We equip treatment rooms for a group of physiotherapy clinics. Their therapists need a tabletop device that loosens a stiff shoulder joint while the patient lies face up: it pushes the upper arm sideways, draws it back, and measures the joint's stiffness.

1. Volume: 20 units a year.
2. Motion: 50 mm of travel, square to the arm, with 100 N at up to 20 mm/s. The push must act close to the head of the upper arm bone.
3. Arm: carry a resting arm of 5 kg along at least 380 mm, for upper arms up to 320 mm round.
4. The arm's centre line lies 80 to 120 mm above the couch.
5. Record force and travel, and pass them to the clinic's computer by USB. A bump or a lean on the arm support must not spoil the force measurement.
6. Stop at 120 N. No single fault in the controls may push with more than 200 N.
7. One stop button on the unit for the therapist, and one for the patient that reaches 1.5 m. One failed contact must not defeat either.
8. After a stop or a power cut the shoulder must not stay stretched, nor spring back faster than 100 mm/s.
9. Gaps that close in use keep at least 25 mm for fingers (ISO 13854).
10. At full travel, without cords and plugs, no more than 600 x 500 mm on the couch and 170 mm high. One therapist carries it between rooms: 8 kg at most.
11. Our couches differ. It must be held by ordinary 50 mm therapy belts, and on hard tops or stands by M6 bolts from below.
12. Mains 230 V through an IEC 60320 C14 inlet, 65 W at most, and no fan.
13. It is wiped down between patients. The clinic must be able to replace whatever touches the arm.

**Design reasoning**

**What the shoulder does to the machine**

1. **Load cases.** The cut-out force, 120 N, enters near the shoulder, 80 mm to one side of the drive's centre line. That twists the slide with 120 N × 80 mm = 9.6 N m. The arm adds 50 N, centred 112 mm to the other side. The guides must carry all this without disturbing the force reading.

**Keeping the arm low**

2. **Trough beside the drive.** Stacked on top, the trough would start above the force link, 76 mm up. With 68 mm from its support to the arm's axis, the arm would lie at 144 mm, above the 120 allowed. So a flat carriage runs out through the housing's front wall and carries the trough on its head, with the axis at 99 mm. The price is a 180 mm overhang from the front guide blocks.

3. **Two rails.** A single rail would take the arm's roll, 50 N × 112 mm = 5.6 N m, on one block's width. Two 12 mm profile rails stand 100 mm apart, with blocks 94 mm apart along each. Under the arm's weight the worst block carries 50 N × 274/94 × 1.62 = 236 N, and the thrust's twist adds about 51 N sideways; this size is rated at some 3.7 kN. The rails and drive share one milled seat in a 6 mm aluminium base.

**Pushing hard enough, but no harder**

4. **Ball screw, 12 × 5.** A self-locking trapezoidal screw would keep the shoulder stretched after a power cut; a ball screw can be driven back. With 28 N allowed for drag, the rated push needs 128 N × 5 mm / 2π / 0.9 = 0.113 N m. The NEMA 17 motor gives 0.155 N m at 240 rpm, which is 20 mm/s.

5. **A driver that stops at 1 A.** At its full 1.7 A the motor's 0.4 N m would push with over 400 N. With sine currents peaking at 1 A, its stall torque of 0.4 / 1.7 / √2 = 0.166 N m gives 188 N less drag, about 160 N, whatever the controller asks for. With 1 A in both phases at once it would be 0.235 N m and 266 N, which the driver must rule out.

6. **Bearings at one end.** Two 708 angular-contact bearings take thrust both ways at the motor's end. The screw's front end is free, because the nut has a guide block of its own.

7. **Letting go gently.** There is no holding brake. When a relay drops, 3.3 Ω across the driver's supply makes the motor a generator. 120 N turns the screw with 120 × 5/2π × 0.9 = 0.086 N m, against a braking torque estimated at up to 0.1 N m. I expect the trough to ease back at about 30 mm/s.

**Measuring the joint, not the drive**

8. **Load cell between nut and carriage.** Motor current would hide the reading in the drive's drag. The screw occupies the axis, so a 200 N cell sits 26 mm above it, between the nut bracket and a bridge across the carriage. The tilt, 120 N × 26 mm = 3.1 N m, goes through a guide bar to the fifth block. Drag of the carriage's four blocks and of the brush at the wall remains in the reading.

9. **Overload path.** Two M6 rods pass freely through the bridge, with locknuts set to touch at 180 N, about 0.3 mm away at rest. That is above the motor's 160 N and below the cell's 200 N, so a knock goes round the cell.

10. **Travel.** A 60 mm potentiometer follows the carriage, independently of the motor's encoder. Photo switches mark both ends, with rubber buffers 2 mm beyond.

**Holding the arm**

11. **A trough with a hook.** The upper strap alone would act some 60 mm further down the arm. So a 37 mm wide hook curls over the shoulder end. At its 7 mm thick root, 120 N × 24 mm gives about 9.5 MPa, against some 48 MPa for printed PA12 in a single pull. Every stroke bends it, so fatigue at the root's 8 mm fillet has to be worked out and tested before release. Trough and hook are one nylon print, which needs no tooling at 20 a year; it is 423 mm long and lies corner to corner in the chamber. The foam liner peels off, and the webbing straps unthread.

**Fingers, belts and stops**

12. **A gap instead of a guard.** The trough comes home 32 mm from the housing: 30 mm at the buffer, and 25 mm even with its 5 mm of rubber pressed flat. From 28 mm, the buffer could give only 1 mm. The carriage is plain and of one width where it passes the wall.

13. **Holding it down.** Rubber feet under 7 kg and a 5 kg arm hold about 70 N at a friction coefficient of 0.6, less than the thrust. Three 58 × 6 mm slots take belts. Four M6 threads take bolts, through steel sleeves in the feet that limit the squeeze.

14. **Two stop channels.** Each button has two normally closed contacts, one in each of two relay circuits; the relays' power contacts lie in series. Reset is a separate button.

15. **Leads and heat.** Supply and motor driver hang on one folded plate, boards on the opposite one, and a channel above the mechanism carries the leads between them. Inside the housing only the cell's lead moves, rolling as a U between two ties. The base has to shed the electrics' 12 W; its temperature is still to be worked out.

**Making 20 a year**

- Base, carriage, bridge, stop blocks: laser-cut aluminium, then milled or drilled where they locate something.
- Nut bracket, guide bar, bearing block, motor bracket: milled, because they set the screw's line.
- Electrical plates, channel, switch brackets: laser-cut and folded aluminium; rear panel in powder-coated steel.
- Cover and trough: nylon powder prints, filled and painted.
- Hand grip and cap: turned acetal.
- Bought: motor, driver, screw, rails, bearings, cell, potentiometer, medical supply, switches, connectors, warning label.

**Assembly and service**

1. Fit feet, sleeves and pins to the base. Press the rails against their pins and screw them down.
2. Fit end stops, potentiometer, carriage and guide bar.
3. Build screw, nut bracket and bearing block on the bench and lower them in. Only then screw the nut bracket to the guide bar, through holes with 0.4 mm of play, so the nut stays on the screw's line.
4. Fit motor, rods, cell and bridge.
5. Fit electrical plates, channel and rear panel; wire them. Calibrate the cell and set the overload nuts.
6. Lower the cover. Its stop leads end in a plug that mates by itself, so lifting the cover also cuts motor power.
7. Fit trough, label, liner and straps. Test each relay alone.

**Check against the brief**

1. 20 a year: met, no moulds needed.
2. 50 mm, 100 N, 20 mm/s: met by calculation, with 147 N available at speed; the drag is to be tested. The hook acts at the shoulder end.
3. Arm: trough 423 mm long; the padded bed is about 105 mm wide at the upper strap, against 102 mm for a 320 mm arm. Under 5 kg the carriage's narrowest part, 18 × 9.5 mm beside the guide bar, bends with 155 N × 76 mm, about 43 MPa against the alloy's 276. Met.
4. Arm height: the trough's axis lies at 99 mm. At the upper strap an arm of 320 mm round lies 2 mm below it, and one of 220 mm 18 mm below, at 81 mm. Met for 320 mm. At 220 mm the 4 mm foam need give only a little over 1 mm to bring the arm below 80 mm, so such arms and thinner ones need a thicker liner.
5. Force, travel and USB: provided. Accuracy is to be tested, since a lean on the trough adds to the guides' drag in the reading. Overload protection is to be tested; it depends on nuts set by hand.
6. Cut-out at 120 N: to be tested. Fault limit: about 160 N, or 188 N with no drag, while the driver's current limit works. Not shown to be met: a slightly better screw or stronger motor would pass 200 N. The current limit must be lowered until the worst stall push stays below that; the rated push needs only 0.113 of the 0.155 N m. If the current limit fails, the cut-out has to act in time, which is to be tested. A short between the cell's two signal cores would pass for no force, so before each stroke the amplifier switches a resistor across one of its gauges; unless that shifts the reading, the drive stays off. A short during a stroke goes undetected until the next one, and then only the driver limits the force.
7. Stops: two channels each, cord more than 1.6 m. Met; relays tested on every unit.
8. Release: missed in part. No brake holds the joint, but the drive's drag can leave up to about 28 N on it until the trough is pushed home by hand. The 30 mm/s is to be tested. A spring that outpulls the drag must draw the nut bracket home, cocked by an empty stroke and held off by a magnet until a relay drops; always pulling, it would add to a fault on the way home, 188 + 28 = 216 N with no drag. A one-way damper must slow the return, as 120 + 28 = 148 N turns the screw with 0.106 N m, more than the 0.1 of braking.
9. Fingers: the home gap of 25 + 2 + 5 = 32 mm leaves 25 mm even with the buffer flat. Met. A whole hand is protected only by force monitoring, which on the return trips 30 N off the outward force.
10. Size: 505 × 439 × 151 mm against 600 × 500 × 170, met. Mass: 7 kg estimated, to be weighed with the new parts.
11. Belts and M6 bolts: met. Standing loose, it tips under an estimated 23 N at the wrist end, so it must always be fastened. A label on that end of the trough says so, as a foot under it could stand beyond the couch's edge.
12. 230 V, C14, no fan: met. The 65 W supply is loaded with about 20 W (24 V × 0.7 A and 5 V × 0.5 A). Warming on a soft couch is to be tested.
13. Wiping: a damp cloth only, since the brush at the carriage opening keeps out fluff, not liquid. The fabric straps don't wipe clean, so there it is missed. They must become coated webbing with smooth buckles. Hook and loop can't close on a coating, so a buckle has to be worked out that lies flat on the arm and leaves the spare length somewhere to go. The liner is specified only as foam; to be wiped it must be closed-cell with a sealed surface. Liner and straps are replaceable, and so is the trough, by four screws under the liner: met.

**Not yet in the model that follows**

- Holding up release: spring with magnet, damper, coated straps, sealed liner, thicker liner for thin arms, lower driver current limit.

design.py (build123d, millimetres) builds the pieces and their assembly, and ends with product, the parts list, where each made piece names the folder of its shop programs. Its other words: bodies: what moves as one, the first standing still; joins: how the copies of a body hold; joints: a tree, each at 0 in the pose drawn; holds_by: the pair that keeps a setting, or hand, or load; stops: copies that meet at the end of a range; couples: gears, screws, belts and cables; cables: drawn only; order: each copy with the way it comes from, and how far; show: about six seconds of the product at work; beside: lies by the product; in_place: wound, tied or threaded where it sits; carries: the load of its use; yearly: how many are made in a year; spec: the ratings, loads, sizes and flows of such a product; drives: what moves each axis; tools: tool points with their payload; unit: two parts of one bought reducer or screw. Part 1 of 3:

FILE: design.py
"""Tabletop shoulder mobilisation robot: a ball screw glides a padded arm trough through a load cell."""
import functools
import math

from build123d import *


UP, DOWN, REAR, FRONT, FAR, NEAR = (0, 0, 1), (0, 0, -1), (1, 0, 0), (-1, 0, 0), (0, 1, 0), (0, -1, 0)
ON, UNDER = (Align.CENTER, Align.CENTER, Align.MIN), (Align.CENTER, Align.CENTER, Align.MAX)
AHEAD = (Align.MIN, Align.CENTER, Align.CENTER)
STANDING = (Align.CENTER, Align.MIN)
CLEAR = {3: 3.4, 4: 4.5, 5: 5.5, 6: 6.6}
COUNTERBORE = {3: 6}
PITCH = {3: 0.5, 4: 0.7, 5: 0.8, 6: 1.0}
LEAD_IN, PILOT_PLAY = 0.4, 0.05
EDGE_BREAK = 0.3  # on both faces of base plate and carriage, all round, where the patient's skin meets them

# Base plate
FOOT_D, FOOT_H, FOOT_HOLE = 20, 3, 9.7
SLEEVE_BORE, SLEEVE_D, SLEEVE_L = 6.4, 10, 2.5  # a couch bolt squeezes the rubber foot by 0.5 and then bears on steel
BASE_T, BASE_W, NOSE_W, BASE_FRONT, BASE_REAR, BASE_R = 6, 220, 208, -164, 270.5, 10
DECK = FOOT_H + BASE_T
EDGE_Z = FOOT_H + BASE_T / 2
SKIM, SEAT_FRONT, SEAT_REAR, SEAT_W, SEAT_R = 0.5, 4, 214, 124, 11  # rails and drive stand on one milled seat
SEAT_Z = DECK - SKIM
# On its feet alone it would slide under full thrust, or tip under a hand on the trough's far end. On a couch it is belted down wherever
# the shoulder lies: a 50 mm therapy belt goes round the couch through two slots, and one from the front slot to the couch's foot takes the thrust.
# On a hard top or a stand, four M6 bolts go into it from below.
BELT_SLOT, BELT_EDGE, BELT_SLOTS = (58, 6), 1, [(-100, -56, 0), (-100, 56, 0), (-148, 0, 90)]  # x, y and angle
NOSE_FEET = [(-151, y) for y in (-90, 90)]
MIDDLE_FEET, REAR_FEET = ([(x, y) for y in (-98, 98)] for x in (20, 236))
BOLTED_FEET = NOSE_FEET + MIDDLE_FEET
FEET = BOLTED_FEET + REAR_FEET

# Cover: the roof is the side line, with the crown laid across it
COVER_L, COVER_W, WALL, CORNER_R, EDGE_R = 275, 230, 4, 6, 4
SIDE_LINE = [(-6, 121, 0.85), (30, 121, 0.85), (65, 124, 0.9), (100, 130, 1), (135, 135, 1), (170, 137, 1), (205, 136, 1), (240, 133, 1), (281, 126, 1)]
CROWN = [(-120, -1), (-97, 6), (-70, 12), (-45, 14), (-4, 8), (36, 0), (76, -2), (120, 0)]
RECESS = [(-3, -52), (10, -17), (21, 10), (30, 40), (34, 62)]
EAR_X = 9
RECESS_FLOOR = 70
NOTCH_X = (34, 212)
RIB_X = (52, 130, 235)
SLOT_PLAY = 1.5
LEAD_Y, CLIP_W, CLIP_T, CLIP_BORE, CLIP_MOUTH = -58, 8, 4, 4.2, 3.2  # the stop leads snap into clips along the roof and the rear wall
ROOF_CLIPS = [(x, LEAD_Y, z) for x, z in ((72, 119), (108, 125), (145, 130), (222, 130))]
WALL_CLIPS = [(COVER_L - WALL - 6, -70, z) for z in (84, 106)]
OPENING_Y, OPENING_W, OPENING_TOP = 28, 108, 97
STOP_AT, STOP_TRAVEL, STOP_BEZEL, STOP_SEAT = (25, -53, 133), 3, 29, 31
STOP_HOLE, STOP_KEYWAY = 22.3, (12.95, 3.2)  # IEC 60947-5-1
SOCKET_AT, SOCKET_HOLE = (COVER_L, -88, 35), 12.2

# Trough, about the axis of the arm; its sizes hold at the shoulder's end, and it tapers toward the wrist
BED_R, LIP_X, BACK_X, RIM_Z, KEEL_Z, FLARE = 58, -74, 65, -4, -66, 33
HOME_GAP = 32  # to the housing; even with the buffer pressed flat, the 25 of ISO 13854 are left for a finger
ARM_X, ARM_Z = -HOME_GAP - BACK_X, 99
TROUGH_NEAR, TROUGH_FAR, TAPER = -99, 324, 0.89
LIP_R, BACK_R = 46, 27
HOOK_W, HOOK_TOP, HOOK_R, HOOK_ANGLE = 37, 37, 17, 35
HOOK_ROOT_R = 8  # where the hook, which every stroke bends, rises from the rim
CORES = [[(-67, -32), (-56, -32), (-45, -46), (-33, -55), (-33, -61), (-46, -58), (-59, -48)], [(33, -55), (33, -62), (46, -61), (56, -55), (61, -44), (61, -31), (56, -31), (47, -44)]]
CORE_END, POWDER_HOLES = 3, [(x, y) for x in (-40, 40) for y in (-82, 45, 185, 312)]
RIM_PADS, RIM_PAD_T = [(74, 220), (273, TROUGH_FAR)], 2.5
WALL_HOLES, WALL_HOLE_Z = (69, 228, 268), -11
STRAP_Y, STRAP_W, STRAP_T, STRAP_R, STRAP_CORNER = (-17, 200), 30, 1.5, 1.5, 5
SLOT_L, SLOT_H, BAR_Z, BAR_H = 48, 3.5, -17, 7.5
LINER_T, LINER_LIPS, LINER_EDGE, LINER_TIP = 4, (7, 3), -29, 33
TROUGH_SCREWS, TROUGH_SCREW_Z = [(x, y) for x in (-20, 20) for y in (15, 135)], -56.5
SADDLE_W, SADDLE_NEAR, SADDLE_FAR = 60, -40, 165  # the head of the carriage, on which the trough's sole lies
KEY_Y, KEY, KEY_R, KEY_H, KEY_PLAY = 45, (24, 36), 6, 3, 0.8  # a pilot that fits the saddle one way round only
CHAMBER_TILT = 52
LABEL, LABEL_AT = (18, 80, 0.3), (276, -24)  # height, length and thickness; y and z on the wall toward the housing, near the wrist

# Glide: size 12 profile rails with long blocks, and a short 12 x 5 ball screw that runs in bearings at the motor's end only
STROKE, OVERRUN, LEAD = 50, 2, 5
RAIL_X, RAIL_Y, RAIL_L, RAIL_W, RAIL_H, RAIL_PITCH = 6, 50, 200, 12, 8, 25
RAIL_HOLES = [RAIL_PITCH * (k + 0.5) for k in range(RAIL_L // RAIL_PITCH)]
BLOCK_L, BLOCK_W, BLOCK_H, BLOCK_PITCH, BLOCK_THREAD, BLOCK_GRIP = 45.4, 27, 13, 20, 3.5, 5
BLOCKS = [(x, y) for y in (-RAIL_Y, RAIL_Y) for x in (83, 177)]
NUT_BLOCK = (130, RAIL_Y)
DOWEL_D, DOWEL_PRESS, DOWEL_SLIP = 4, 3.98, 4.03
DATUM_PINS = [(RAIL_X + x, y - (RAIL_W + DOWEL_D) / 2) for y in (-RAIL_Y, RAIL_Y) for x in (25, RAIL_L - 25)]  # each rail lies against two
AXIS_Z = 40
AXIS_H = AXIS_Z - SEAT_Z
FIXED_X, PEDESTAL_T, PEDESTAL_W, PEDESTAL_TOP = 120, 18, 32, 16
SOLE_W, SOLE_T, SOLE_PITCH, PIN_PITCH, PIN_DEPTH = 60, 10.5, 50, 20, 8
FIXED_BEARING, FIXED_LIP = (8, 22, 7), 18
FIXED_DEPTH = 2 * FIXED_BEARING[2] - 0.3  # the pair stands proud of its seat, so that the retainer clamps it
RETAINER_T, RETAINER_PITCH, RETAINER_TAP_DEPTH = 3, 23, 10
SPACER_L, SPACER_D, SPACER_BORE, SPACER_EDGE = 4, 12, 8.1, 0.3
SCREW_D, SCREW_FRONT, SCREW_REAR = 12, 27, 166
NUT_D, NUT_L, FLANGE_D, FLANGE_T, FLANGE_FLATS, NUT_CIRCLE = 24, 31, 40, 10, 30, 32  # SFS1205, 2.8 turns
NUT_SEAT = NUT_D + PILOT_PLAY
NUT_HOLES = [(NUT_CIRCLE / 2 * math.cos(math.radians(a)), NUT_CIRCLE / 2 * math.sin(math.radians(a))) for a in (-45, 0, 45, 135, 180, 225)]
BRACKET_X, BRACKET_T, BRACKET_W, BRACKET_BELOW = 88, 15, 46, 17
BRACKET_REAR = BRACKET_X + BRACKET_T
COUPLING_X, COUPLING_D, COUPLING_L = 153, 20, 30
MOTOR_X, MOTOR_W, MOTOR_L, ENCODER_L, MOTOR_PITCH, MOTOR_PILOT = 194, 42.3, 40, 14, 31, 22  # NEMA 17
MOUNT_T, MOUNT_W, MOUNT_TOP, MOUNT_FOOT, MOUNT_FOOT_T = 8, 56, 22, 36, 6.5
MOUNT_SCREWS, MOUNT_PINS = ([(x, y) for x in row for y in (-21, 21)] for row in ((-30, -16), (-23,)))

# Carriage and force sensing
CARRIAGE_Z, CARRIAGE_T, CARRIAGE_W, CARRIAGE_FRONT, CARRIAGE_REAR, GAP_W = SEAT_Z + BLOCK_H, 10 - SKIM, 130, ARM_X - SADDLE_W / 2, 194, 62
CARRIAGE_TOP = CARRIAGE_Z + CARRIAGE_T
CROTCH = BRACKET_REAR - (NUT_L - FLANGE_T) - 2
GUIDE_REAR, GUIDE_W, GUIDE_T, POST_T = 146, 28, 12, 11
REACH_Y, REACH_LOW, REACH_TOP, NUT_TAP_DEPTH = RAIL_Y + 8, CARRIAGE_TOP + 2 - AXIS_Z, 19, 12
POST_X, POST_H = BRACKET_REAR - NUT_BLOCK[0], AXIS_Z + REACH_TOP - CARRIAGE_Z
GUIDE_SCREWS, GUIDE_HOLE = [(RAIL_Y, z) for z in (REACH_LOW + 6, REACH_TOP - 6)], 4.8
POST_TAPS = [(POST_X, y - NUT_BLOCK[1], AXIS_Z + z - CARRIAGE_Z) for y, z in GUIDE_SCREWS]
CELL_UP, CELL_L, CELL_W, CELL_T, GLAND_X, GLAND_L, STUD_IN, M6_NUT = 26, 40, 36, 12, 34, 5, 8, 5.2
FRONT_STUD, REAR_STUD = 35, 30
CELL_X, CELL_Z, BRACKET_TOP = BRACKET_REAR + M6_NUT, AXIS_Z + CELL_UP, CELL_UP + 9
BRIDGE_X, BRIDGE_T, BRIDGE_FOOT_T = CELL_X + CELL_L + M6_NUT, 10, 8
BRIDGE_FEET, BRIDGE_LEG = (PEDESTAL_W / 2 + 4, RAIL_Y + 8), 20
BRIDGE_SCREWS = [(BRIDGE_X + BRIDGE_T / 2, y) for y in (-RAIL_Y, RAIL_Y)]
BRUSH_X, BRUSH_SCREWS = 1, [(-5, y) for y in (-45, 45)]

# Overload stop: two M6 rods, level with the screw, stand in the nut bracket and pass freely through the thrust bridge, with a self-locking nut
# on each side of it. Each nut is set to touch at 180 N, above the motor's thrust and below the cell's rating, so that a knock either way goes round the cell
ROD_X, ROD_Y, ROD_L, ROD_HOLE, ROD_EAR, OVERLOAD_GAP = BRACKET_X - M6_NUT - 2, 27, 92, 7.5, 7, 0.3
RODS = (-ROD_Y, ROD_Y)

# End stops: a block under the carriage runs between two buffers
DOG_X, DOG_T, DOG_W, DOG_H, DOG_NOSE, DOG_EAR, DOG_PITCH = 75, 8, 38, 12, 14, 6.5, 28
BUFFER_D, BUFFER_L, BUFFER_STUD, BUFFER_UP = 10, 5, 6, 6.5
END_STOPS = [(DOG_X - way * (DOG_T + BUFFER_L + OVERRUN) - travel, way) for way, travel in ((1, STROKE), (-1, 0))]

# Travel sensing
POT_X, POT_Y, POT_L, POT_W, LINK_X, LINK_STUD = 161, -81, 88, 13, 141, 16.5
POT_CLAMPS, CLAMP_PITCH, CLAMP_T, CLAMP_W, CLAMP_GAP = (175, 229), 23, 6, 10, 1
SHEET_T = BEND_R = 1.5
FLAG_X, FLAG_W, FLAG_TIP, FLAG_SCREWS = 66, 10, -77, (-36, -50)
LIMIT_Y, LIMIT_Z, LIMIT_T, LIMIT_PITCH = -88, CARRIAGE_TOP + SHEET_T / 2, 7, 19
LIMITS = [(FLAG_X + FLAG_W / 2, -1), (FLAG_X - FLAG_W / 2 - STROKE, 1)]
LIMIT_W, LIMIT_FOOT, LIMIT_TOP, LIMIT_SCREWS, LIMIT_SLOT = 12, 24, 39, (10, 17), 10

# Supply, driver and boards on their two folded plates; a foot is (front, rear), a head (front, rear, width)
PLATE_Y, PLATE_T, PLATE_TOP, PLATE_EDGE, TAB_L, TAB_HOLE = 106, 2, 114, 5, 17, 11
BRACE_X, BRACE_L, BRACE_W, BRACE_H, BRACE_PITCH = 180, 2 * (PLATE_Y - 2 * PLATE_T), 40, 11, (18, 184)
BRACE_SEAT = (BRACE_X - BRACE_W / 2, BRACE_X + BRACE_W / 2, 22)
POWER_PLATE = dict(front=44, rear=267, feet=[(44, 267)], screws=(51, 260), heads=[BRACE_SEAT, (212, 232, 62)])
BOARD_PLATE = dict(front=60, rear=266, feet=[(100, 166), (238, 266)], screws=(110, 253), heads=[BRACE_SEAT])
SUPPLY_AT, SUPPLY, SUPPLY_PITCH = (110, 68), (100, 60, 30), (80, 40)
DRIVER_AT, DRIVER, DRIVER_PITCH = (208, 68), (86, 55, 21), (70, 36)
BOARD_T, BOARD_R, STANDOFF_L, STANDOFF_D = 1.6, 2, 8, 4.2
CONTROLLER_AT, CONTROLLER = (181, 74), (126, 62)
CONTROLLER_HOLES = [(x, y) for x in (-58, 0, 58) for y in (-26, 26)]
CONTROLLER_PLUGS = {"supply": (-46, 24), "motor power": (-33, 24), "driver": (-15, 24), "stops": (22, 24), "amplifier": (44, 24),
                    "data": (-45, -24), "reset": (-32, -24), "travel": (-19, -24), "home": (26, -24), "out": (42, -24)}
AMPLIFIER_AT, AMPLIFIER = (82, 88), (40, 40)
SHELF_Z, SHELF = 61.5, (BOARD_PLATE["front"], 96, 38)
AMPLIFIER_HOLES = [(x, y) for x in (-15.5, 15.5) for y in (-15.5, 15.5)]
AMPLIFIER_PLUGS = {"controller": (0, 14), "cell": (0, -14)}
EARTH_AT = (228, 70)

# Ties, each in a hole of its own, and the connector that joins the cover's leads as the cover goes down
TIE_HOLE, TIE_BASE, TIE_FOOT, LEAD_BORE, PAIR_BORE, BUNDLE_BORE = 4, 2.5, 3, 4.2, 7.4, 9.8
MOVING_TIE, FIXED_TIE, LIMIT_TIE = (BRACKET_X + BRACKET_T / 2, -16), (65, -73), (91, -86)
TIE_EAR, TIE_DEPTH = 8, 9
BRACKET_TIE = (MOVING_TIE[0] - BRACKET_X, MOVING_TIE[1] + TIE_EAR, BRACKET_TOP)
MAINS_TIES, BUNDLE_TIES = [(x, 52) for x in (217, 176)], [(BRACE_X, y) for y in (18, -22)]
DOCK_AT, DOCK_BODY, DOCK_NOSE, DOCK_CUT, DOCK_FLANGE = (BRACE_X, LEAD_Y), (12, 22), (7, 17), (11, 21), 3
DOCK_PITCH, DOCK_DEPTH, PLUG_PITCH, PLUG_Z, PLUG_NOSE, PLUG_TAIL = 30, 14, 46, PLATE_TOP + 6, 15, 12

# Rear panel: y from the middle of the opening, z from the table
PANEL_X, PANEL_W, PANEL_FOOT, PANEL_TOP = COVER_L - SHEET_T, OPENING_W - 1, 2, OPENING_TOP - 0.5
PANEL_FLANGE, PANEL_EAR = 15, 7
PANEL_SCREWS = (-27, 27)
INLET_AT, INLET_CUT, INLET_PITCH = (25, 61), (28, 48), 40  # IEC 60320 C14 module with switch and fuse
RESET_AT, RESET_HOLE = (-12, 68), 16.2
EARTH_STUD_AT = (-22, 88)
DATA_AT, DATA_CUT, DATA_PITCH = (-33, 64), (12, 13), 28  # USB type B

# Hand switch
GRIP_L, GRIP_D, GRIP_TAIL, GRIP_BAND, GRIP_THREAD, GRIP_PITCH = 68, 30, 12, 8, 24, 1.5
GRIP_BORES = [(GRIP_THREAD, 13), (18, 26), (12, 44), (8, GRIP_L)]
CAP_T, CAP_EDGE, CAP_SPIGOT, CAP_BORE, CAP_HOLE = 3, 1, 8, 19, 12.2
THREAD_RELIEF = (22, 2.5)
BUTTON_TRAVEL = 2.5
GRIP_AT, GRIP_HEADING = (251, 242), -22
CORD_D = 4.5


def grid(a, b=None):
    """The four corners of a hole pattern."""
    return [(u * a / 2, v * (b or a) / 2) for u in (-1, 1) for v in (-1, 1)]


def seat(point, way=UP, x_dir=None):
    """A place whose z axis points the given way."""
    return Plane(origin=point, x_dir=x_dir, z_dir=way).location


def polar(r, angle):
    return (r * math.cos(math.radians(angle)), r * math.sin(math.radians(angle)))


def at_x(edges, x):
    return edges.filter_by_position(Axis.X, x - 0.01, x + 0.01)


BLOCK_SCREWS = [(x + u, y + v) for x, y in BLOCKS for u, v in grid(BLOCK_PITCH)]
NUT_BLOCK_SCREWS = [(NUT_BLOCK[0] + u, NUT_BLOCK[1] + v) for u, v in grid(BLOCK_PITCH)]
RAIL_SCREWS = [(RAIL_X + x, y) for y in (-RAIL_Y, RAIL_Y) for x in RAIL_HOLES]
SOLE_SCREWS, SOLE_PINS = ([(FIXED_X + PEDESTAL_T / 2, y * pitch / 2) for y in (-1, 1)] for pitch in (SOLE_PITCH, PIN_PITCH))
MOTOR_FOOT_SCREWS, MOTOR_PINS = ([(MOTOR_X + x, y) for x, y in holes] for holes in (MOUNT_SCREWS, MOUNT_PINS))
DRIVE_PINS = SOLE_PINS + MOTOR_PINS
END_STOP_SCREWS, DOG_SCREWS = ([(x, y * DOG_PITCH / 2) for x in row for y in (-1, 1)] for row in ([x for x, _ in END_STOPS], [DOG_X]))
CLAMP_SCREWS = [(x, POT_Y + y * CLAMP_PITCH / 2) for x in POT_CLAMPS for y in (-1, 1)]
LIMIT_FOOT_SCREWS = [(x + way * (LIMIT_T / 2 + s), LIMIT_Y) for x, way in LIMITS for s in LIMIT_SCREWS]
TAB_SCREWS = [(x, side * (PLATE_Y - TAB_HOLE)) for side, plate in ((1, POWER_PLATE), (-1, BOARD_PLATE)) for x in plate["screws"]]
BASE_TAPS = {3: RAIL_SCREWS + CLAMP_SCREWS + LIMIT_FOOT_SCREWS + BRUSH_SCREWS, 4: TAB_SCREWS + END_STOP_SCREWS + [EARTH_AT], 5: SOLE_SCREWS + MOTOR_FOOT_SCREWS, 6: BOLTED_FEET}
EDGE_TAPS = [((x, side * BASE_W / 2, EDGE_Z), (0, side, 0)) for side in (-1, 1) for x in NOTCH_X] + [((PANEL_X, OPENING_Y + y, EDGE_Z), REAR) for y in PANEL_SCREWS]
EDGE_TAP_DEPTH = 10
POWER_HOLES = [(at[0] + u, at[1] + v) for at, pitch in ((SUPPLY_AT, SUPPLY_PITCH), (DRIVER_AT, DRIVER_PITCH)) for u, v in grid(*pitch)]
BOARD_HOLES = [(at[0] - u, at[1] + v) for at, holes in ((CONTROLLER_AT, CONTROLLER_HOLES), (AMPLIFIER_AT, AMPLIFIER_HOLES)) for u, v in holes]
BRACE_SCREWS = [(BRACE_X + u, v) for u, v in grid(*BRACE_PITCH)]
DOCK_SCREWS, PLUG_SCREWS = ([(DOCK_AT[0], DOCK_AT[1] + y * pitch / 2) for y in (-1, 1)] for pitch in (DOCK_PITCH, PLUG_PITCH))
# Holes in the plates' flanges, by the flange's height and the holes' size
POWER_FLANGE_HOLES, BOARD_FLANGE_HOLES = (
    [(DECK, CLEAR[4], [p for p in TAB_SCREWS if side * p[1] > 0]), (PLATE_TOP, STANDOFF_D, [p for p in BRACE_SCREWS if side * p[1] > 0]), ties]
    for side, ties in ((1, (PLATE_TOP, TIE_HOLE, MAINS_TIES[:1])), (-1, (SHELF_Z, TIE_HOLE, [FIXED_TIE, LIMIT_TIE]))))
BRACE_HOLES = {CLEAR[3]: BRACE_SCREWS + DOCK_SCREWS, TIE_HOLE: BUNDLE_TIES + MAINS_TIES[1:]}


# ---------------------------------------------------------------- the outside

def housing(inset):
    """The housing as one solid; with an inset, the room inside it."""
    with BuildPart() as roof:
        for x, z, share in SIDE_LINE:
            with BuildSketch(Plane.YZ.offset(x)):
                with BuildLine():
                    top = Spline([(y, z + share * rise - inset) for y, rise in CROWN])
                    Polyline(top @ 1, (CROWN[-1][0], -5), (CROWN[0][0], -5), top @ 0)
                make_face()
        loft()
    with BuildPart() as body:
        with BuildSketch(Plane.XY.offset(FOOT_H - inset / 2)):
            with Locations((COVER_L / 2, 0)):
                RectangleRounded(COVER_L - 2 * inset, COVER_W - 2 * inset, CORNER_R - inset)
        extrude(amount=170)
        add(roof.part, mode=Mode.INTERSECT)
        with BuildSketch(Plane.XY.offset(RECESS_FLOOR - inset)) as recess:
            with BuildLine():
                sweep_in = Spline([(x + inset, y) for x, y in RECESS[:-1]] + [(RECESS[-1][0] + inset, RECESS[-1][1] + inset)])
                ear_y = (sweep_in @ 1).Y
                Polyline(sweep_in @ 1, (EAR_X + inset, ear_y), (EAR_X + inset, COVER_W), (-10, COVER_W), (-10, RECESS[0][1]), sweep_in @ 0)
            make_face()
            if not inset:
                fillet(recess.vertices().sort_by_distance((EAR_X, ear_y, 0))[0], CORNER_R)
        extrude(amount=100, mode=Mode.SUBTRACT)
        if not inset:
            fillet(body.edges().filter_by(Axis.Z).sort_by_distance((EAR_X, COVER_W / 2, 100))[0], CORNER_R)
            fillet(body.faces().sort_by(Axis.Z)[-1].edges(), EDGE_R)
    return body.part


@functools.cache
def make_cover():
    skin, room, rib_room = housing(0), housing(WALL), housing(WALL - 1)
    with BuildPart() as ribs:  # with the leads' clips and the bosses of their plug
        for x in RIB_X:
            with BuildSketch(Plane.YZ.offset(x)):
                side = min(SIDE_LINE, key=lambda row: abs(row[0] - x))[1]
                with Locations((0, DECK)):
                    Rectangle(COVER_W, 160, align=STANDING)
                    Rectangle(2 * (PLATE_Y + 2.5), side - 12 - DECK, align=STANDING, mode=Mode.SUBTRACT)
                with Locations((-45, side - 13)):
                    Ellipse(55, 14, mode=Mode.SUBTRACT)
            extrude(amount=1.5, both=True)
        with BuildSketch([Plane(origin=at, x_dir=FAR, z_dir=REAR) for at in ROOF_CLIPS] + [Plane(origin=at, x_dir=NEAR, z_dir=UP) for at in WALL_CLIPS]):
            with Locations((0, -0.75 * CLIP_BORE)):
                Rectangle(CLIP_W, 30, align=STANDING)
            Circle(CLIP_BORE / 2, mode=Mode.SUBTRACT)
            Rectangle(CLIP_MOUTH, CLIP_BORE, align=(Align.CENTER, Align.MAX), mode=Mode.SUBTRACT)
        extrude(amount=CLIP_T / 2, both=True)
        with Locations([(x, y, PLUG_Z + DOCK_FLANGE) for x, y in PLUG_SCREWS]):
            Cylinder(4, 40, align=ON)
            Cylinder(1.15, 9, align=ON, mode=Mode.SUBTRACT)
        add(rib_room, mode=Mode.INTERSECT)
    with BuildPart() as cover:
        add(skin)
        add(room, mode=Mode.SUBTRACT)
        add(ribs.part)
        # The front wall stands on the base plate, and the carriage passes through it
        with Locations((0, 0, DECK)):
            Box(3 * WALL, NOSE_W + 1, 2 * DECK, align=UNDER, mode=Mode.SUBTRACT)
            Box(3 * WALL, CARRIAGE_W + 2 * SLOT_PLAY, CARRIAGE_TOP + SLOT_PLAY - DECK, align=ON, mode=Mode.SUBTRACT)
        # Notches in the lower edge for the screws' heads; behind each, a pad with a lead-in bears on the base plate
        for side in (-1, 1):
            for x in NOTCH_X:
                with BuildSketch(Plane.YZ.offset(x)):
                    Polygon([(side * (BASE_W / 2 + y), FOOT_H + z) for y, z in ((0, 0), (0.8, -1), (3, -1), (3, 10), (0, 10))][::side], align=None)
                extrude(amount=7, both=True)
            with BuildSketch(Plane.XZ.offset(side * COVER_W / 2)):
                with Locations([(x, EDGE_Z - 4) for x in NOTCH_X]):
                    SlotCenterToCenter(8, 6.6, rotation=90)
            extrude(amount=-side * 2, mode=Mode.SUBTRACT)
            with Locations([seat((x, side * COVER_W / 2, EDGE_Z), (0, side, 0)) for x in NOTCH_X]):
                Hole(1.9, WALL + 2)
        # Opening for the rear panel
        with BuildSketch(Plane.YZ.offset(COVER_L)):
            with Locations((OPENING_Y, 0)):
                RectangleRounded(OPENING_W, 2 * OPENING_TOP, 2)
        extrude(amount=-WALL, mode=Mode.SUBTRACT)
        # Flat seat for the stop button, and the hole for the hand switch's socket
        with Locations(STOP_AT):
            Cylinder(STOP_SEAT / 2, WALL + 2, align=UNDER)
            Cylinder(STOP_SEAT / 2, 10, align=ON, mode=Mode.SUBTRACT)
            Cylinder(STOP_HOLE / 2, 20, mode=Mode.SUBTRACT)
            Box(*STOP_KEYWAY, 20, align=AHEAD, mode=Mode.SUBTRACT)
        with Locations(seat(SOCKET_AT, REAR)):
            Cylinder(SOCKET_HOLE / 2, 3 * WALL, mode=Mode.SUBTRACT)
    return cover.part


@functools.cache
def make_base_plate():
    """It has no opening under the electrics, and sheds their 12 W."""
    with BuildPart() as plate:
        with BuildSketch(Plane.XY.offset(FOOT_H)) as outline:
            for front, rear, y, width in ((BASE_FRONT, BASE_REAR, 0, NOSE_W), (2 * WALL, BASE_REAR, 0, BASE_W), (0, PANEL_X, OPENING_Y, PANEL_W)):
                with Locations((front, y)):
                    Rectangle(rear - front, width, align=(Align.MIN, Align.CENTER))
            fillet(outline.vertices().group_by(Axis.X)[0], BASE_R)
            fillet([v for v in outline.vertices() if abs(v.Y) > BASE_W / 2 - 1], 3)
            for d, holes in [*BASE_TAPS.items(), (DOWEL_PRESS, DRIVE_PINS + DATUM_PINS)]:
                with Locations(holes):
                    Circle(d / 2, mode=Mode.SUBTRACT)
        extrude(amount=BASE_T)
        with BuildSketch(Plane.XY.offset(FOOT_H)):
            with Locations([Location((x, y), angle) for x, y, angle in BELT_SLOTS]):
                SlotOverall(*BELT_SLOT)
        extrude(amount=BASE_T, mode=Mode.SUBTRACT)
        chamfer(plate.edges(Select.LAST).filter_by(Plane.XY), BELT_EDGE)
        with BuildSketch(Plane.XY.offset(DECK)):
            with Locations(((SEAT_FRONT + SEAT_REAR) / 2, 0)):
                RectangleRounded(SEAT_REAR - SEAT_FRONT, SEAT_W, SEAT_R)
        extrude(amount=-SKIM, mode=Mode.SUBTRACT)
        with Locations([seat(point, way) for point, way in EDGE_TAPS]):
            Hole(1.5, EDGE_TAP_DEPTH)
    return plate.part


def share(y):
    """The trough's size at y, as a share of that at the shoulder."""
    return 1 - (1 - TAPER) * (y - TROUGH_NEAR) / (TROUGH_FAR - TROUGH_NEAR)


def tapered(section, near, far):
    with BuildPart() as run:
        for y in (near, far):
            with BuildSketch(Plane.XZ.offset(-y)):
                add(section)
                scale(by=share(y), about=(0, 0, 0))
        loft(ruled=True)
    return run.part


def rounded(corners, r=0):
    with BuildSketch() as section:
        with BuildLine():
            Polyline(corners, close=True)
        make_face()
        if r:
            fillet(section.vertices(), r)
    return section.sketch


def trough_section():
    """A round bed with a flared outer lip, in a flat-bottomed U; the hook carries the bed on over the shoulder."""
    with BuildSketch() as section:
        with BuildLine():
            tangent, tip = polar(BED_R, 180 + FLARE), polar(BED_R, HOOK_ANGLE)
            lip = (tangent[0] - (RIM_Z - tangent[1]) * math.tan(math.radians(FLARE)), RIM_Z)
            Polyline(tangent, lip, (LIP_X, RIM_Z), (LIP_X, KEEL_Z), (BACK_X, KEEL_Z), (BACK_X, HOOK_TOP), (tip[0], HOOK_TOP), tip)
            ThreePointArc(tip, (0, -BED_R), tangent)
        make_face()
        for corner, r in (((LIP_X, KEEL_Z), LIP_R), ((BACK_X, KEEL_Z), BACK_R), ((LIP_X, RIM_Z), 1.5), (lip, 1.5), ((BACK_X, HOOK_TOP), HOOK_R)):
            fillet(section.vertices().sort_by_distance((*corner, 0))[0], r)
    return section.sketch


def bar_ends(y):
    """The outer faces of the two bars that a strap goes round."""
    return [round(x * share(y + SLOT_L / 2) - math.copysign(0.2, x), 1) for x in (LIP_X, BACK_X)]


@functools.cache
def make_trough():
    body = tapered(trough_section(), TROUGH_NEAR, TROUGH_FAR)
    pads = [tapered(rounded([(BED_R - RIM_PAD_T, 0), (BED_R - RIM_PAD_T, -20), (BED_R + 1, -20), (BED_R + 1, 0)]), *span) for span in RIM_PADS]
    rim_cut = tapered(rounded([(0, RIM_Z), (BACK_X - 1, RIM_Z), (BACK_X + 14, RIM_Z - 15), (BACK_X + 14, BED_R), (0, BED_R)]), TROUGH_NEAR + HOOK_W, TROUGH_FAR + 1)
    with BuildPart() as above_rim:
        add(rim_cut)
        fillet(above_rim.faces().sort_by(Axis.Y)[0].edges().sort_by(Axis.Z)[:2], HOOK_ROOT_R)
    cores = [tapered(rounded(corners, 1.5), TROUGH_NEAR + CORE_END, TROUGH_FAR - CORE_END) for corners in CORES]
    with BuildPart() as trough:
        add(body)
        add(pads)  # the wall toward the housing is thicker along two stretches of its rim
        add(above_rim.part, mode=Mode.SUBTRACT)
        with Locations([seat((BACK_X, y, WALL_HOLE_Z), REAR) for y in WALL_HOLES]):
            Hole(2, 22)
        # Two slots in each wall leave a rounded bar for each strap
        for y in STRAP_Y:
            lip, back = bar_ends(y)
            with BuildSketch(Plane.XZ.offset(-y)):
                with Locations(((lip + back) / 2, BAR_Z)):
                    Rectangle(back - lip + 10, BAR_H + 2 * SLOT_H)
                    RectangleRounded(back - lip, BAR_H, STRAP_R, mode=Mode.SUBTRACT)
            extrude(amount=SLOT_L / 2, both=True, mode=Mode.SUBTRACT)
        # A level sole with a pilot that drops into the carriage's saddle, and screw seats under the liner
        sole = Plane.XY.offset(CARRIAGE_TOP - ARM_Z)
        with BuildSketch(sole):
            with Locations((0, (SADDLE_NEAR + SADDLE_FAR) / 2)):
                RectangleRounded(SADDLE_W - 6, SADDLE_FAR - SADDLE_NEAR - 6, 6)
        extrude(amount=9)
        with BuildSketch(sole):
            with Locations((0, KEY_Y)):
                RectangleRounded(KEY[0] - KEY_PLAY, KEY[1] - KEY_PLAY, KEY_R)
        extrude(amount=-KEY_H)
        chamfer(trough.faces().filter_by(Plane.XY).sort_by(Axis.Z)[0].edges(), 0.8)
        with Locations([(x, y, TROUGH_SCREW_Z) for x, y in TROUGH_SCREWS]):
            Cylinder(5.7, 12, align=ON, mode=Mode.SUBTRACT)
            Cone(2.5, 5.6, 3.1, align=UNDER, mode=Mode.SUBTRACT)
            Hole(CLEAR[5] / 2 + 0.15, 12)
        # Two hollows, with ways out for the powder
        add(cores, mode=Mode.SUBTRACT)
        with Locations([(x * share(y), y, KEEL_Z * share(y)) for x, y in POWDER_HOLES]):
            Cylinder(3, 18, mode=Mode.SUBTRACT)
    with BuildPart() as tilted:  # it lies corner to corner in the printer's chamber
        with Locations(Rotation(CHAMBER_TILT, 0, 0)):
            add(trough.part)
    return tilted.part


@functools.cache
def make_liner():
    with BuildPart() as liner:
        for y, lip in zip((TROUGH_NEAR, TROUGH_FAR), LINER_LIPS):
            with BuildSketch(Plane.XZ.offset(-y)):
                with BuildLine():
                    big, small, up = BED_R * share(y), BED_R * share(y) - LINER_T, Vector(polar(lip, 90 + FLARE))
                    outer, inner = (Vector(polar(r, 180 + FLARE)) for r in (big, small))
                    Polyline(outer, outer + up, inner + up, inner)
                    ThreePointArc(inner, (0, -small), polar(small, LINER_TIP))
                    Line(polar(small, LINER_TIP), polar(big, LINER_TIP))
                    ThreePointArc(polar(big, LINER_TIP), (0, -big), outer)
                make_face()
        loft(ruled=True)
        with BuildSketch(Plane.XZ.offset(-TROUGH_NEAR - HOOK_W)):  # only a strip runs on up the hook
            Polygon((0, 0), polar(2 * BED_R, LINER_EDGE), polar(2 * BED_R, 60), align=None)
        extrude(amount=TROUGH_NEAR - TROUGH_FAR, mode=Mode.SUBTRACT)
    return liner.part


STRAP_HIGH, STRAP_LOW = (BAR_Z + way * (BAR_H + STRAP_T) / 2 for way in (1, -1))
STRAP_PLY = STRAP_T + 0.7  # loop webbing with a hook tab at each end, whose pile fills the room between the layers
STRAP_SAG, STRAP_FOLD_X, STRAP_FOLD_H = STRAP_LOW - 4.5, 30, 6.5


def strap_path(y):
    """The middle of the webbing, from its inner end round both bars to the tab that lies on top: x, z, inside radius.

    It is long enough for an upper arm 400 round, with 40 of lap at each end; over the empty trough the spare length is folded in.
    """
    lip, back = (x + math.copysign(STRAP_T / 2, x) for x in bar_ends(y))
    first, second, third, top = (STRAP_SAG + k * STRAP_PLY for k in range(4))
    return [(-36, third + 5.6, 0), (-20, third, 40), (0, third, 40), (STRAP_FOLD_X, second + STRAP_FOLD_H, STRAP_R), (STRAP_FOLD_X, second, STRAP_R), (-20, second, 40),
            (lip + 16, STRAP_HIGH, 10), (lip, STRAP_HIGH, STRAP_R), (lip, STRAP_LOW, STRAP_R), (-40, STRAP_LOW, 10), (-20, first, 40),
            (STRAP_FOLD_X, first, 10), (42, STRAP_LOW, 10), (back, STRAP_LOW, STRAP_R), (back, STRAP_HIGH, STRAP_R), (back - 14, STRAP_HIGH, 10), (0, top, 40), (-20, top, 40), (lip + 16, -6, 0)]


def strap(y):
    path = strap_path(y)
    with BuildPart() as webbing:
        with BuildSketch(Plane.XZ):
            with BuildLine() as middle:
                FilletPolyline([p[:2] for p in path], radius=[p[2] + STRAP_T / 2 for p in path[1:-1]])
            trace(middle.line, line_width=STRAP_T)
        extrude(amount=STRAP_W / 2, both=True)
        tab_end = min(webbing.faces(), key=lambda face: (face.center() - Vector(path[-1][0], 0, path[-1][1])).length)
        fillet(tab_end.edges().group_by(SortBy.LENGTH)[0], STRAP_CORNER)
    return webbing.part


@functools.cache
def make_arm_strap():
    return strap(STRAP_Y[0])


@functools.cache
def make_forearm_strap():
    return strap(STRAP_Y[1])


INLET_SCREWS = [(INLET_AT[0] + way * INLET_PITCH / 2, INLET_AT[1]) for way in (-1, 1)]
DATA_SCREWS = [(DATA_AT[0], DATA_AT[1] + way * DATA_PITCH / 2) for way in (-1, 1)]
PANEL_HOLES = {CLEAR[3]: [(y, EDGE_Z) for y in PANEL_SCREWS] + DATA_SCREWS, STANDOFF_D: INLET_SCREWS, CLEAR[4]: [EARTH_STUD_AT], RESET_HOLE: [RESET_AT]}
PANEL_LIP_W, EAR_SET_BACK = PANEL_W - 2 * (BEND_R + 2 * SHEET_T), WALL + 0.8 - SHEET_T


@functools.cache
def make_rear_panel():
    """Its folded sides stand on the base plate, and their ears reach up behind the cover's wall."""
    with BuildPart() as panel:
        with BuildSketch(Plane.XY.offset(DECK)) as channel:
            with Locations((SHEET_T, 0)):
                Rectangle(PANEL_FLANGE + SHEET_T, PANEL_W, align=(Align.MAX, Align.CENTER))
            Rectangle(PANEL_FLANGE, PANEL_W - 2 * SHEET_T, align=(Align.MAX, Align.CENTER), mode=Mode.SUBTRACT)
            fillet(channel.vertices().group_by(Axis.X)[-1], BEND_R + SHEET_T)
            fillet(at_x(channel.vertices(), 0), BEND_R)
        extrude(amount=PANEL_TOP - DECK)
        with Locations([(-PANEL_FLANGE, side * (PANEL_W - SHEET_T) / 2, PANEL_TOP) for side in (-1, 1)]):
            Box(PANEL_FLANGE - EAR_SET_BACK, SHEET_T, PANEL_EAR, align=(Align.MIN, Align.CENTER, Align.MIN))
        with Locations((SHEET_T / 2, 0, PANEL_FOOT)):
            Box(SHEET_T, PANEL_LIP_W, DECK - PANEL_FOOT, align=ON)
        with BuildSketch(Plane.YZ):
            for d, holes in PANEL_HOLES.items():
                with Locations(holes):
                    Circle(d / 2)
            for at, size in ((INLET_AT, INLET_CUT), (DATA_AT, DATA_CUT)):
                with Locations(at):
                    RectangleRounded(*size, 1)
        extrude(amount=SHEET_T, mode=Mode.SUBTRACT)
    return panel.part


@functools.cache
def make_hand_grip():
    with BuildPart() as grip:
        with BuildSketch(Plane.XZ):
            Polygon((0, 0), (GRIP_TAIL / 2, 0), (GRIP_D / 2, GRIP_L - GRIP_BAND), (GRIP_D / 2, GRIP_L), (0, GRIP_L), align=None)
        revolve(axis=Axis.Z)
        with Locations((0, 0, GRIP_L)):
            for d, depth in GRIP_BORES:
                Hole(d / 2, depth)
    return grip.part


@functools.cache
def make_grip_cap():
    with BuildPart() as cap:
        Cylinder(GRIP_D / 2, CAP_T, align=ON)
        chamfer(cap.edges().sort_by(Axis.Z)[-1], CAP_EDGE)
        Cylinder(THREAD_RELIEF[0] / 2, THREAD_RELIEF[1], align=UNDER)
        with Locations((0, 0, -THREAD_RELIEF[1])):
            Cylinder(GRIP_THREAD / 2, CAP_SPIGOT - THREAD_RELIEF[1], align=UNDER)
        Cylinder(CAP_BORE / 2, CAP_SPIGOT, align=UNDER, mode=Mode.SUBTRACT)
        Hole(CAP_HOLE / 2)
    return cap.part


# ---------------------------------------------------------------- the drive

@functools.cache
def make_fixed_block():
    """About the screw's axis."""
    with BuildPart() as block:
        with BuildSketch(Plane.YZ) as outline:
            with Locations((0, -AXIS_H)):
                Rectangle(SOLE_W, SOLE_T, align=STANDING)
                Rectangle(PEDESTAL_W, AXIS_H + PEDESTAL_TOP, align=STANDING)
            chamfer(outline.vertices().group_by(Axis.Y)[-1], 2)
            fillet([v for v in outline.vertices().group_by(Axis.Y)[1] if abs(v.X) < SOLE_W / 2 - 1], 4.2)
        extrude(amount=PEDESTAL_T)
        with Locations(seat((PEDESTAL_T / 2, 0, -AXIS_H), DOWN, REAR)):
            with GridLocations(0, SOLE_PITCH, 1, 2):
                Hole(CLEAR[5] / 2, SOLE_T)
            with GridLocations(0, PIN_PITCH, 1, 2):
                Hole(DOWEL_SLIP / 2, PIN_DEPTH)
        with Locations(seat((PEDESTAL_T, 0, 0), REAR, FAR)):
            CounterBoreHole(FIXED_LIP / 2, FIXED_BEARING[1] / 2, FIXED_DEPTH)  # H7, for two 708 bearings back to back
            with Locations(grid(RETAINER_PITCH)):
                Hole(1.5, RETAINER_TAP_DEPTH)
        chamfer([e for e in at_x(block.edges(), PEDESTAL_T).filter_by(GeomType.CIRCLE) if e.radius > 10], LEAD_IN)
    return block.part


@functools.cache
def make_stop_block():
    """Two stand on the base with a buffer each, and the third hangs under the carriage."""
    with BuildPart() as block:
        with BuildSketch(Plane.YZ) as outline:
            Rectangle(DOG_W, DOG_EAR, align=STANDING)
            Rectangle(DOG_NOSE, DOG_H, align=STANDING)
            fillet([v for v in outline.vertices() if v.Y > 1 and abs(v.X) < DOG_NOSE], 2)
        extrude(amount=DOG_T / 2, both=True)
        with Locations([(0, y * DOG_PITCH / 2, DOG_EAR) for y in (-1, 1)]):
            Hole(CLEAR[4] / 2)
        with Locations(seat((DOG_T / 2, 0, BUFFER_UP), REAR)):
            Hole(2)
    return block.part


@functools.cache
def make_bearing_retainer():
    with BuildPart() as retainer:
        with BuildSketch():
            RectangleRounded(PEDESTAL_W, PEDESTAL_W, 4)
            Circle(FIXED_LIP / 2, mode=Mode.SUBTRACT)
            with Locations(grid(RETAINER_PITCH)):
                Circle(CLEAR[3] / 2, mode=Mode.SUBTRACT)
        extrude(amount=RETAINER_T)
    return retainer.part


@functools.cache
def make_bearing_spacer():
    with BuildPart() as spacer:
        Cylinder(SPACER_D / 2, SPACER_L, align=ON)
        chamfer(spacer.edges().filter_by(GeomType.CIRCLE), SPACER_EDGE)
        Hole(SPACER_BORE / 2)
    return spacer.part


@functools.cache
def make_motor_bracket():
    """About the middle of the NEMA 17 face."""
    with BuildPart() as bracket:
        with Locations((0, 0, -AXIS_H)):
            Box(MOUNT_T, MOUNT_W, AXIS_H + MOUNT_TOP, align=(Align.MAX, Align.CENTER, Align.MIN))
            Box(MOUNT_FOOT, MOUNT_W, MOUNT_FOOT_T, align=(Align.MAX, Align.CENTER, Align.MIN))
        chamfer(bracket.edges().filter_by(Axis.X).group_by(Axis.Z)[-1], 5)
        with Locations(seat((0, 0, 0), REAR, FAR)):
            Hole((MOTOR_PILOT + PILOT_PLAY) / 2, MOUNT_T)
            with Locations(grid(MOTOR_PITCH)):
                Hole(CLEAR[3] / 2, MOUNT_T)
        chamfer([e for e in at_x(bracket.edges(), 0).filter_by(GeomType.CIRCLE) if e.radius > 10], LEAD_IN)
        for d, holes in ((CLEAR[5], MOUNT_SCREWS), (DOWEL_SLIP, MOUNT_PINS)):
            with Locations([(x, y, MOUNT_FOOT_T - AXIS_H) for x, y in holes]):
                Hole(d / 2, MOUNT_FOOT_T)
    return bracket.part


@functools.cache
def make_nut_bracket():
    """Pilots the ball nut and pulls on the load cell above it; its deep arm hands the tilt of that pull to the guide bar."""
    half, ear = BRACKET_W / 2, ROD_Y + ROD_EAR
    with BuildPart() as bracket:
        with BuildSketch(Plane.YZ) as outline:
            Polygon((-half, -BRACKET_BELOW), (half, -BRACKET_BELOW), (half, REACH_LOW), (REACH_Y, REACH_LOW), (REACH_Y, REACH_TOP), (half, REACH_TOP),
                    (10, BRACKET_TOP), (-half, BRACKET_TOP), (-half, REACH_TOP), (-ear, ROD_EAR), (-ear, REACH_LOW), (-half, REACH_LOW), align=None)
            fillet([v for v in outline.vertices() if abs(abs(v.X) - half) < 0.1 and REACH_LOW - 0.1 < v.Y < REACH_TOP + 0.1], 5.5)
        extrude(amount=BRACKET_T)
        with Locations(seat((BRACKET_T, 0, 0), REAR, FAR)):
            Hole(NUT_SEAT / 2)
            with Locations(NUT_HOLES):
                Hole(2, NUT_TAP_DEPTH)
            with Locations((0, CELL_UP)):
                Hole(CLEAR[6] / 2)
            with Locations(GUIDE_SCREWS):  # 0.4 of play each way, so that the nut stays on the screw's line
                Hole(GUIDE_HOLE / 2)
            with Locations([(y, 0) for y in RODS]):
                Hole(3)
        chamfer([e for e in at_x(bracket.edges(), BRACKET_T).filter_by(GeomType.CIRCLE) if e.radius > 10], LEAD_IN)
        with Locations(BRACKET_TIE):
            Hole(1.5, TIE_DEPTH)
    return bracket.part


@functools.cache
def make_guide_bar():
    """Sits on the fifth block; the nut bracket is screwed to the front of its post."""
    with BuildPart() as bar:
        with Locations((POST_X, 0)):
            Box(GUIDE_REAR - BRACKET_REAR, GUIDE_W, GUIDE_T, align=(Align.MIN, Align.CENTER, Align.MIN))
            Box(POST_T, GUIDE_W, POST_H, align=(Align.MIN, Align.CENTER, Align.MIN))
        ends = bar.edges().filter_by(Axis.Z).group_by(Axis.X)
        fillet(ends[0] + ends[-1], 2)
        with Locations([(x, y, GUIDE_T) for x, y in grid(BLOCK_PITCH)]):
            CounterBoreHole(CLEAR[3] / 2, COUNTERBORE[3] / 2, GUIDE_T - BLOCK_GRIP)
        with Locations([seat(at, FRONT) for at in POST_TAPS]):
            Hole(2, POST_T)
    return bar.part


CARRIAGE_TAPS = {3: [(FLAG_X, y) for y in FLAG_SCREWS], 4: DOG_SCREWS, 5: BRIDGE_SCREWS + [(ARM_X + x, y) for x, y in TROUGH_SCREWS]}


@functools.cache
def make_carriage():
    """A fork that lies on four blocks, and whose far arm steps round the guide bar; its head is the saddle for the trough.

    All that passes through the cover's wall is plain and of one width, and the saddle's gusset stays 40 from that wall: no gap closes on a finger there.
    """
    half, gap, jog = CARRIAGE_W / 2, GAP_W / 2, RAIL_Y + GUIDE_W / 2 + 3
    a, b, saddle, gusset = BRACKET_REAR - 1.5, GUIDE_REAR + 2, CARRIAGE_FRONT + SADDLE_W, 25
    corners = [(CARRIAGE_FRONT, SADDLE_NEAR), (-40, SADDLE_NEAR), (-10, -half), (LINK_X - 7, -half), (LINK_X - 7, POT_Y - 7), (LINK_X + 7, POT_Y - 7), (LINK_X + 12, -half),
               (CARRIAGE_REAR, -half), (CARRIAGE_REAR, -gap), (CROTCH, -gap), (CROTCH, gap), (a, gap), (a, jog), (b, jog), (b, gap), (CARRIAGE_REAR, gap), (CARRIAGE_REAR, half),
               (b + 30, half), (b + 10, jog + 18), (a - 10, jog + 18), (a - 30, half),
               (saddle + gusset, half), (saddle, half + gusset), (saddle, SADDLE_FAR), (CARRIAGE_FRONT, SADDLE_FAR)]
    with BuildPart() as carriage:
        with BuildSketch() as outline:
            Polygon(corners, align=None)
            fillet(outline.vertices(), 3)
            with Locations((ARM_X, KEY_Y)):
                RectangleRounded(*KEY, KEY_R, mode=Mode.SUBTRACT)
            for d, holes in [*CARRIAGE_TAPS.items(), (CLEAR[4], [(LINK_X, POT_Y)])]:
                with Locations(holes):
                    Circle(d / 2, mode=Mode.SUBTRACT)
        extrude(amount=CARRIAGE_T)
        with Locations([(x, y, CARRIAGE_T) for x, y in BLOCK_SCREWS]):
            CounterBoreHole(CLEAR[3] / 2, COUNTERBORE[3] / 2, CARRIAGE_T - BLOCK_GRIP)
    return carriage.part


@functools.cache
def make_thrust_bridge():
    """Ties the carriage's arms together, and takes the load cell's pull; its legs meet the nuts of the overload stop."""
    (inner, outer), clear, top = BRIDGE_FEET, AXIS_Z + PEDESTAL_TOP + 3 - CARRIAGE_TOP, CELL_Z + 10 - CARRIAGE_TOP
    half = [(inner, clear), (inner, 0), (outer, 0), (outer, BRIDGE_FOOT_T), (inner + BRIDGE_LEG, BRIDGE_FOOT_T), (inner + BRIDGE_LEG, clear), (12, top)]
    with BuildPart() as bridge:
        with BuildSketch(Plane.YZ) as outline:
            Polygon(half + [(-y, z) for y, z in half[::-1]], align=None)
            fillet([v for v in outline.vertices() if v.Y > 1 and abs(v.X) < RAIL_Y], 5.2)
        extrude(amount=BRIDGE_T)
        with Locations(seat((BRIDGE_T, 0, CELL_Z - CARRIAGE_TOP), REAR)):
            Hole(CLEAR[6] / 2)
        with Locations([seat((BRIDGE_T, y, AXIS_Z - CARRIAGE_TOP), REAR) for y in RODS]):
            Hole(ROD_HOLE / 2)
        with Locations([(BRIDGE_T / 2, y, BRIDGE_FOOT_T) for _, y in BRIDGE_SCREWS]):
            Hole(CLEAR[5] / 2, BRIDGE_FOOT_T)
    return bridge.part

@functools.cache
def make_pot_clamp():
    """Its ears stop short of the base, so that the screws draw it down on the potentiometer."""
    with BuildPart() as clamp:
        with BuildSketch(Plane.YZ) as outline:
            with Locations((0, CLAMP_GAP)):
                Rectangle(CLAMP_PITCH + 8, CLAMP_T - CLAMP_GAP, align=STANDING)
                Rectangle(POT_W + 4, POT_W + 3, align=STANDING)
            fillet(outline.vertices().group_by(Axis.Y)[-1], 2)
            Rectangle(POT_W + 0.4, POT_W, align=STANDING, mode=Mode.SUBTRACT)
        extrude(amount=CLAMP_W / 2, both=True)
        with Locations([(0, y * CLAMP_PITCH / 2, CLAMP_T) for y in (-1, 1)]):
            Hole(CLEAR[3] / 2)
    return clamp.part


def angle_section(foot, top, t=SHEET_T):
    """A folded L with its outside corner at the origin, and an inside radius of one thickness."""
    with BuildSketch() as section:
        Polygon((0, 0), (foot, 0), (foot, t), (t, t), (t, top), (0, top), align=None)
        fillet(section.vertices().sort_by_distance((t, t, 0))[0], t)
        fillet(section.vertices().sort_by_distance((0, 0, 0))[0], 2 * t)
    return section.sketch


@functools.cache
def make_limit_bracket():
    section = angle_section(LIMIT_FOOT, LIMIT_TOP)
    with BuildPart() as bracket:
        with BuildSketch(Plane.XZ):
            add(section)
        extrude(amount=LIMIT_W / 2, both=True)
        with BuildSketch():
            with Locations((sum(LIMIT_SCREWS) / 2, 0)):
                SlotCenterToCenter(LIMIT_SLOT, CLEAR[3])
        extrude(amount=SHEET_T, mode=Mode.SUBTRACT)
        with Locations([seat((SHEET_T, 0, LIMIT_Z - DECK + way * LIMIT_PITCH / 2), REAR) for way in (-1, 1)]):
            Hole(CLEAR[3] / 2, SHEET_T)
    return bracket.part


@functools.cache
def make_limit_flag():
    with BuildPart() as flag:
        with BuildSketch():
            with Locations((0, (FLAG_TIP + FLAG_SCREWS[0] + 5) / 2)):
                RectangleRounded(FLAG_W, FLAG_SCREWS[0] + 5 - FLAG_TIP, 1)
            with Locations([(0, y) for y in FLAG_SCREWS]):
                Circle(CLEAR[3] / 2, mode=Mode.SUBTRACT)
        extrude(amount=SHEET_T)
    return flag.part


def flanges_of(feet, heads, shelf=None, **_):
    """Each flange of a side plate: front, rear, width, the height of its outer face, and the way from there to the wall."""
    return [(*foot, TAB_L, DECK, 1) for foot in feet] + [(*head, PLATE_TOP, -1) for head in heads] + ([(*shelf, SHELF_Z, 1)] if shelf else [])


def wall_of(front, rear, feet, holes, d, shelf=None, **_):
    """The upright part of a side plate, in x and z; over a shelf its lower edge steps up."""
    with BuildSketch() as wall:
        with Locations(((front + rear) / 2, DECK + PLATE_EDGE)):
            Rectangle(rear - front, PLATE_TOP - DECK - 2 * PLATE_EDGE, align=STANDING)
        fillet(wall.vertices().group_by(Axis.Y)[-1], 4)
        if shelf:
            Rectangle(feet[0][0], SHELF_Z + PLATE_EDGE, align=(Align.MIN, Align.MIN), mode=Mode.SUBTRACT)
        with Locations(holes):
            Circle(d / 2, mode=Mode.SUBTRACT)
    return wall.sketch


def side_plate(side, flange_holes, **plate):
    """An upright sheet on long folded feet, with heads for the brace; all flanges point to the middle of the base."""
    wall, flanges = wall_of(**plate), flanges_of(**plate)
    sections = [angle_section(width, PLATE_EDGE + 1, PLATE_T) for _, _, width, _, _ in flanges]
    with BuildPart() as sheet:
        with BuildSketch(Plane.XZ.offset(-side * PLATE_Y)):
            add(wall)
        extrude(amount=side * PLATE_T)
        for (front, rear, _, z, way), section in zip(flanges, sections):
            with BuildSketch(Plane(origin=((front + rear) / 2, side * PLATE_Y, z), x_dir=(0, -side, 0), z_dir=(-side * way, 0, 0))):
                add(section)
            extrude(amount=(rear - front) / 2, both=True)
        for z, d, holes in flange_holes:
            with Locations([(x, y, z) for x, y in holes]):
                Cylinder(d / 2, 3 * PLATE_T, mode=Mode.SUBTRACT)
    return sheet.part


POWER_SIDE = dict(side=1, holes=POWER_HOLES, d=CLEAR[3], flange_holes=POWER_FLANGE_HOLES, **POWER_PLATE)
BOARD_SIDE = dict(side=-1, holes=BOARD_HOLES, d=STANDOFF_D, flange_holes=BOARD_FLANGE_HOLES, shelf=SHELF, **BOARD_PLATE)


@functools.cache
def make_power_plate():
    return side_plate(**POWER_SIDE)


@functools.cache
def make_board_plate():
    """Under the amplifier a shelf is folded out, to which the leads of load cell and limit switches are tied."""
    return side_plate(**BOARD_SIDE)


def brace_cuts():
    """The holes in the brace's web, and the connector's window."""
    with BuildSketch() as cuts:
        for d, holes in BRACE_HOLES.items():
            with Locations(holes):
                Circle(d / 2)
        with Locations(DOCK_AT):
            RectangleRounded(*DOCK_CUT, 1)
    return cuts.sketch


@functools.cache
def make_cable_brace():
    """A channel that ties the two plates' heads together, and carries the leads across the mechanism."""
    cuts = brace_cuts()
    with BuildPart() as brace:
        with BuildSketch(Plane.XZ) as channel:
            with Locations((BRACE_X, 0)):
                Rectangle(BRACE_W, BRACE_H, align=STANDING)
            with Locations((BRACE_X, PLATE_T)):
                Rectangle(BRACE_W - 2 * PLATE_T, BRACE_H, align=STANDING, mode=Mode.SUBTRACT)
            fillet(channel.vertices().group_by(Axis.Y)[1], PLATE_T)
            fillet(channel.vertices().group_by(Axis.Y)[0], 2 * PLATE_T)
        extrude(amount=BRACE_L / 2, both=True)
        extrude(cuts, amount=PLATE_T, mode=Mode.SUBTRACT)
    return brace.part


def bare_board(size, holes):
    with BuildPart() as board:
        with BuildSketch():
            RectangleRounded(*size, BOARD_R)
            with Locations(holes):
                Circle(1.6, mode=Mode.SUBTRACT)
        extrude(amount=BOARD_T)
    return board.part


@functools.cache
def make_controller_board():
    return bare_board(CONTROLLER, CONTROLLER_HOLES)


@functools.cache
def make_amplifier_board():
    return bare_board(AMPLIFIER, AMPLIFIER_HOLES)


# ---------------------------------------------------------------- standard parts

HEADS = {"ISO4762": {2.5: (4.5, 2.5), 3: (5.5, 3), 4: (7, 4), 5: (8.5, 5)}, "ISO7380": {3: (5.7, 1.65), 4: (7.6, 2.2)}, "ISO7045": {2.9: (5.5, 2.4), 3: (5.6, 2.4), 4: (8, 3.1)}, "ISO10642": {5: (11.2, 3.1)}}
NUTS = {3: (5.5, 2.4), 4: (7, 3.2), 6: (10, M6_NUT)}
LOCKNUTS = {4: (7, 3.2, 5), 6: (10, M6_NUT, 7), 8: (13, 6.8, 9.2)}


@functools.cache
def make_screw(standard, d, length):
    across, high = HEADS[standard][d]
    with BuildPart() as screw:
        Cylinder(d / 2, length, align=UNDER)
        chamfer(screw.edges().sort_by(Axis.Z)[0], 0.12 * d)
        if standard == "ISO10642":
            Cone(d / 2, across / 2, high, align=UNDER)
        else:
            Cylinder(across / 2, high, align=ON)
            fillet(screw.edges().sort_by(Axis.Z)[-1], high * {"ISO4762": 0.1, "ISO7380": 0.8, "ISO7045": 0.5}[standard])
        with BuildSketch(screw.faces().sort_by(Axis.Z)[-1]):
            if standard == "ISO7045":
                Rectangle(d, 0.7)
                Rectangle(0.7, d)
            else:
                RegularPolygon(d * (0.4 if standard == "ISO4762" else 0.31), 6, major_radius=False)
        extrude(amount=-0.55 * high, mode=Mode.SUBTRACT)
    return screw.part


@functools.cache
def make_nut(d, flats=None, high=None):
    flats, high = (flats, high) if flats else NUTS[d]
    with BuildPart() as nut:
        with BuildSketch():
            RegularPolygon(flats / 2, 6, major_radius=False)
            Circle(d / 2, mode=Mode.SUBTRACT)
        extrude(amount=high)
    return nut.part


@functools.cache
def make_locknut(d):
    flats, high, overall = LOCKNUTS[d]
    with BuildPart() as nut:
        with BuildSketch():
            RegularPolygon(flats / 2, 6, major_radius=False)
        extrude(amount=high)
        with Locations((0, 0, high)):
            Cone(0.47 * flats, 0.4 * flats, overall - high, align=ON)
        Hole(d / 2)
    return nut.part


@functools.cache
def make_ring(bore, outside, length):
    """Sleeves, standoffs, ring nuts and the rings of bearings."""
    with BuildPart() as ring:
        Cylinder(outside / 2, length, align=ON)
        Hole(bore / 2)
    return ring.part


@functools.cache
def make_pin(d, length, align=ON):
    with BuildPart() as pin:
        Cylinder(d / 2, length, align=align)
        chamfer(pin.edges().filter_by(GeomType.CIRCLE), d / 10)
    return pin.part


def make_earth_stud():
    with BuildPart() as bolt:
        with BuildSketch():
            RegularPolygon(3.5, 6, major_radius=False)
        extrude(amount=2.8)
        Cylinder(2, 8, align=UNDER)
    return bolt.part


def make_clinch_nut():
    with BuildPart() as nut:
        Cylinder(3.15, 1.5, align=ON)
        Cylinder(STANDOFF_D / 2, 0.9, align=UNDER)
        Hole(1.5)
    return nut.part


def make_label():
    with BuildPart() as label:
        with BuildSketch():
            RectangleRounded(LABEL[0], LABEL[1], 2)
        extrude(amount=LABEL[2])
    return label.part
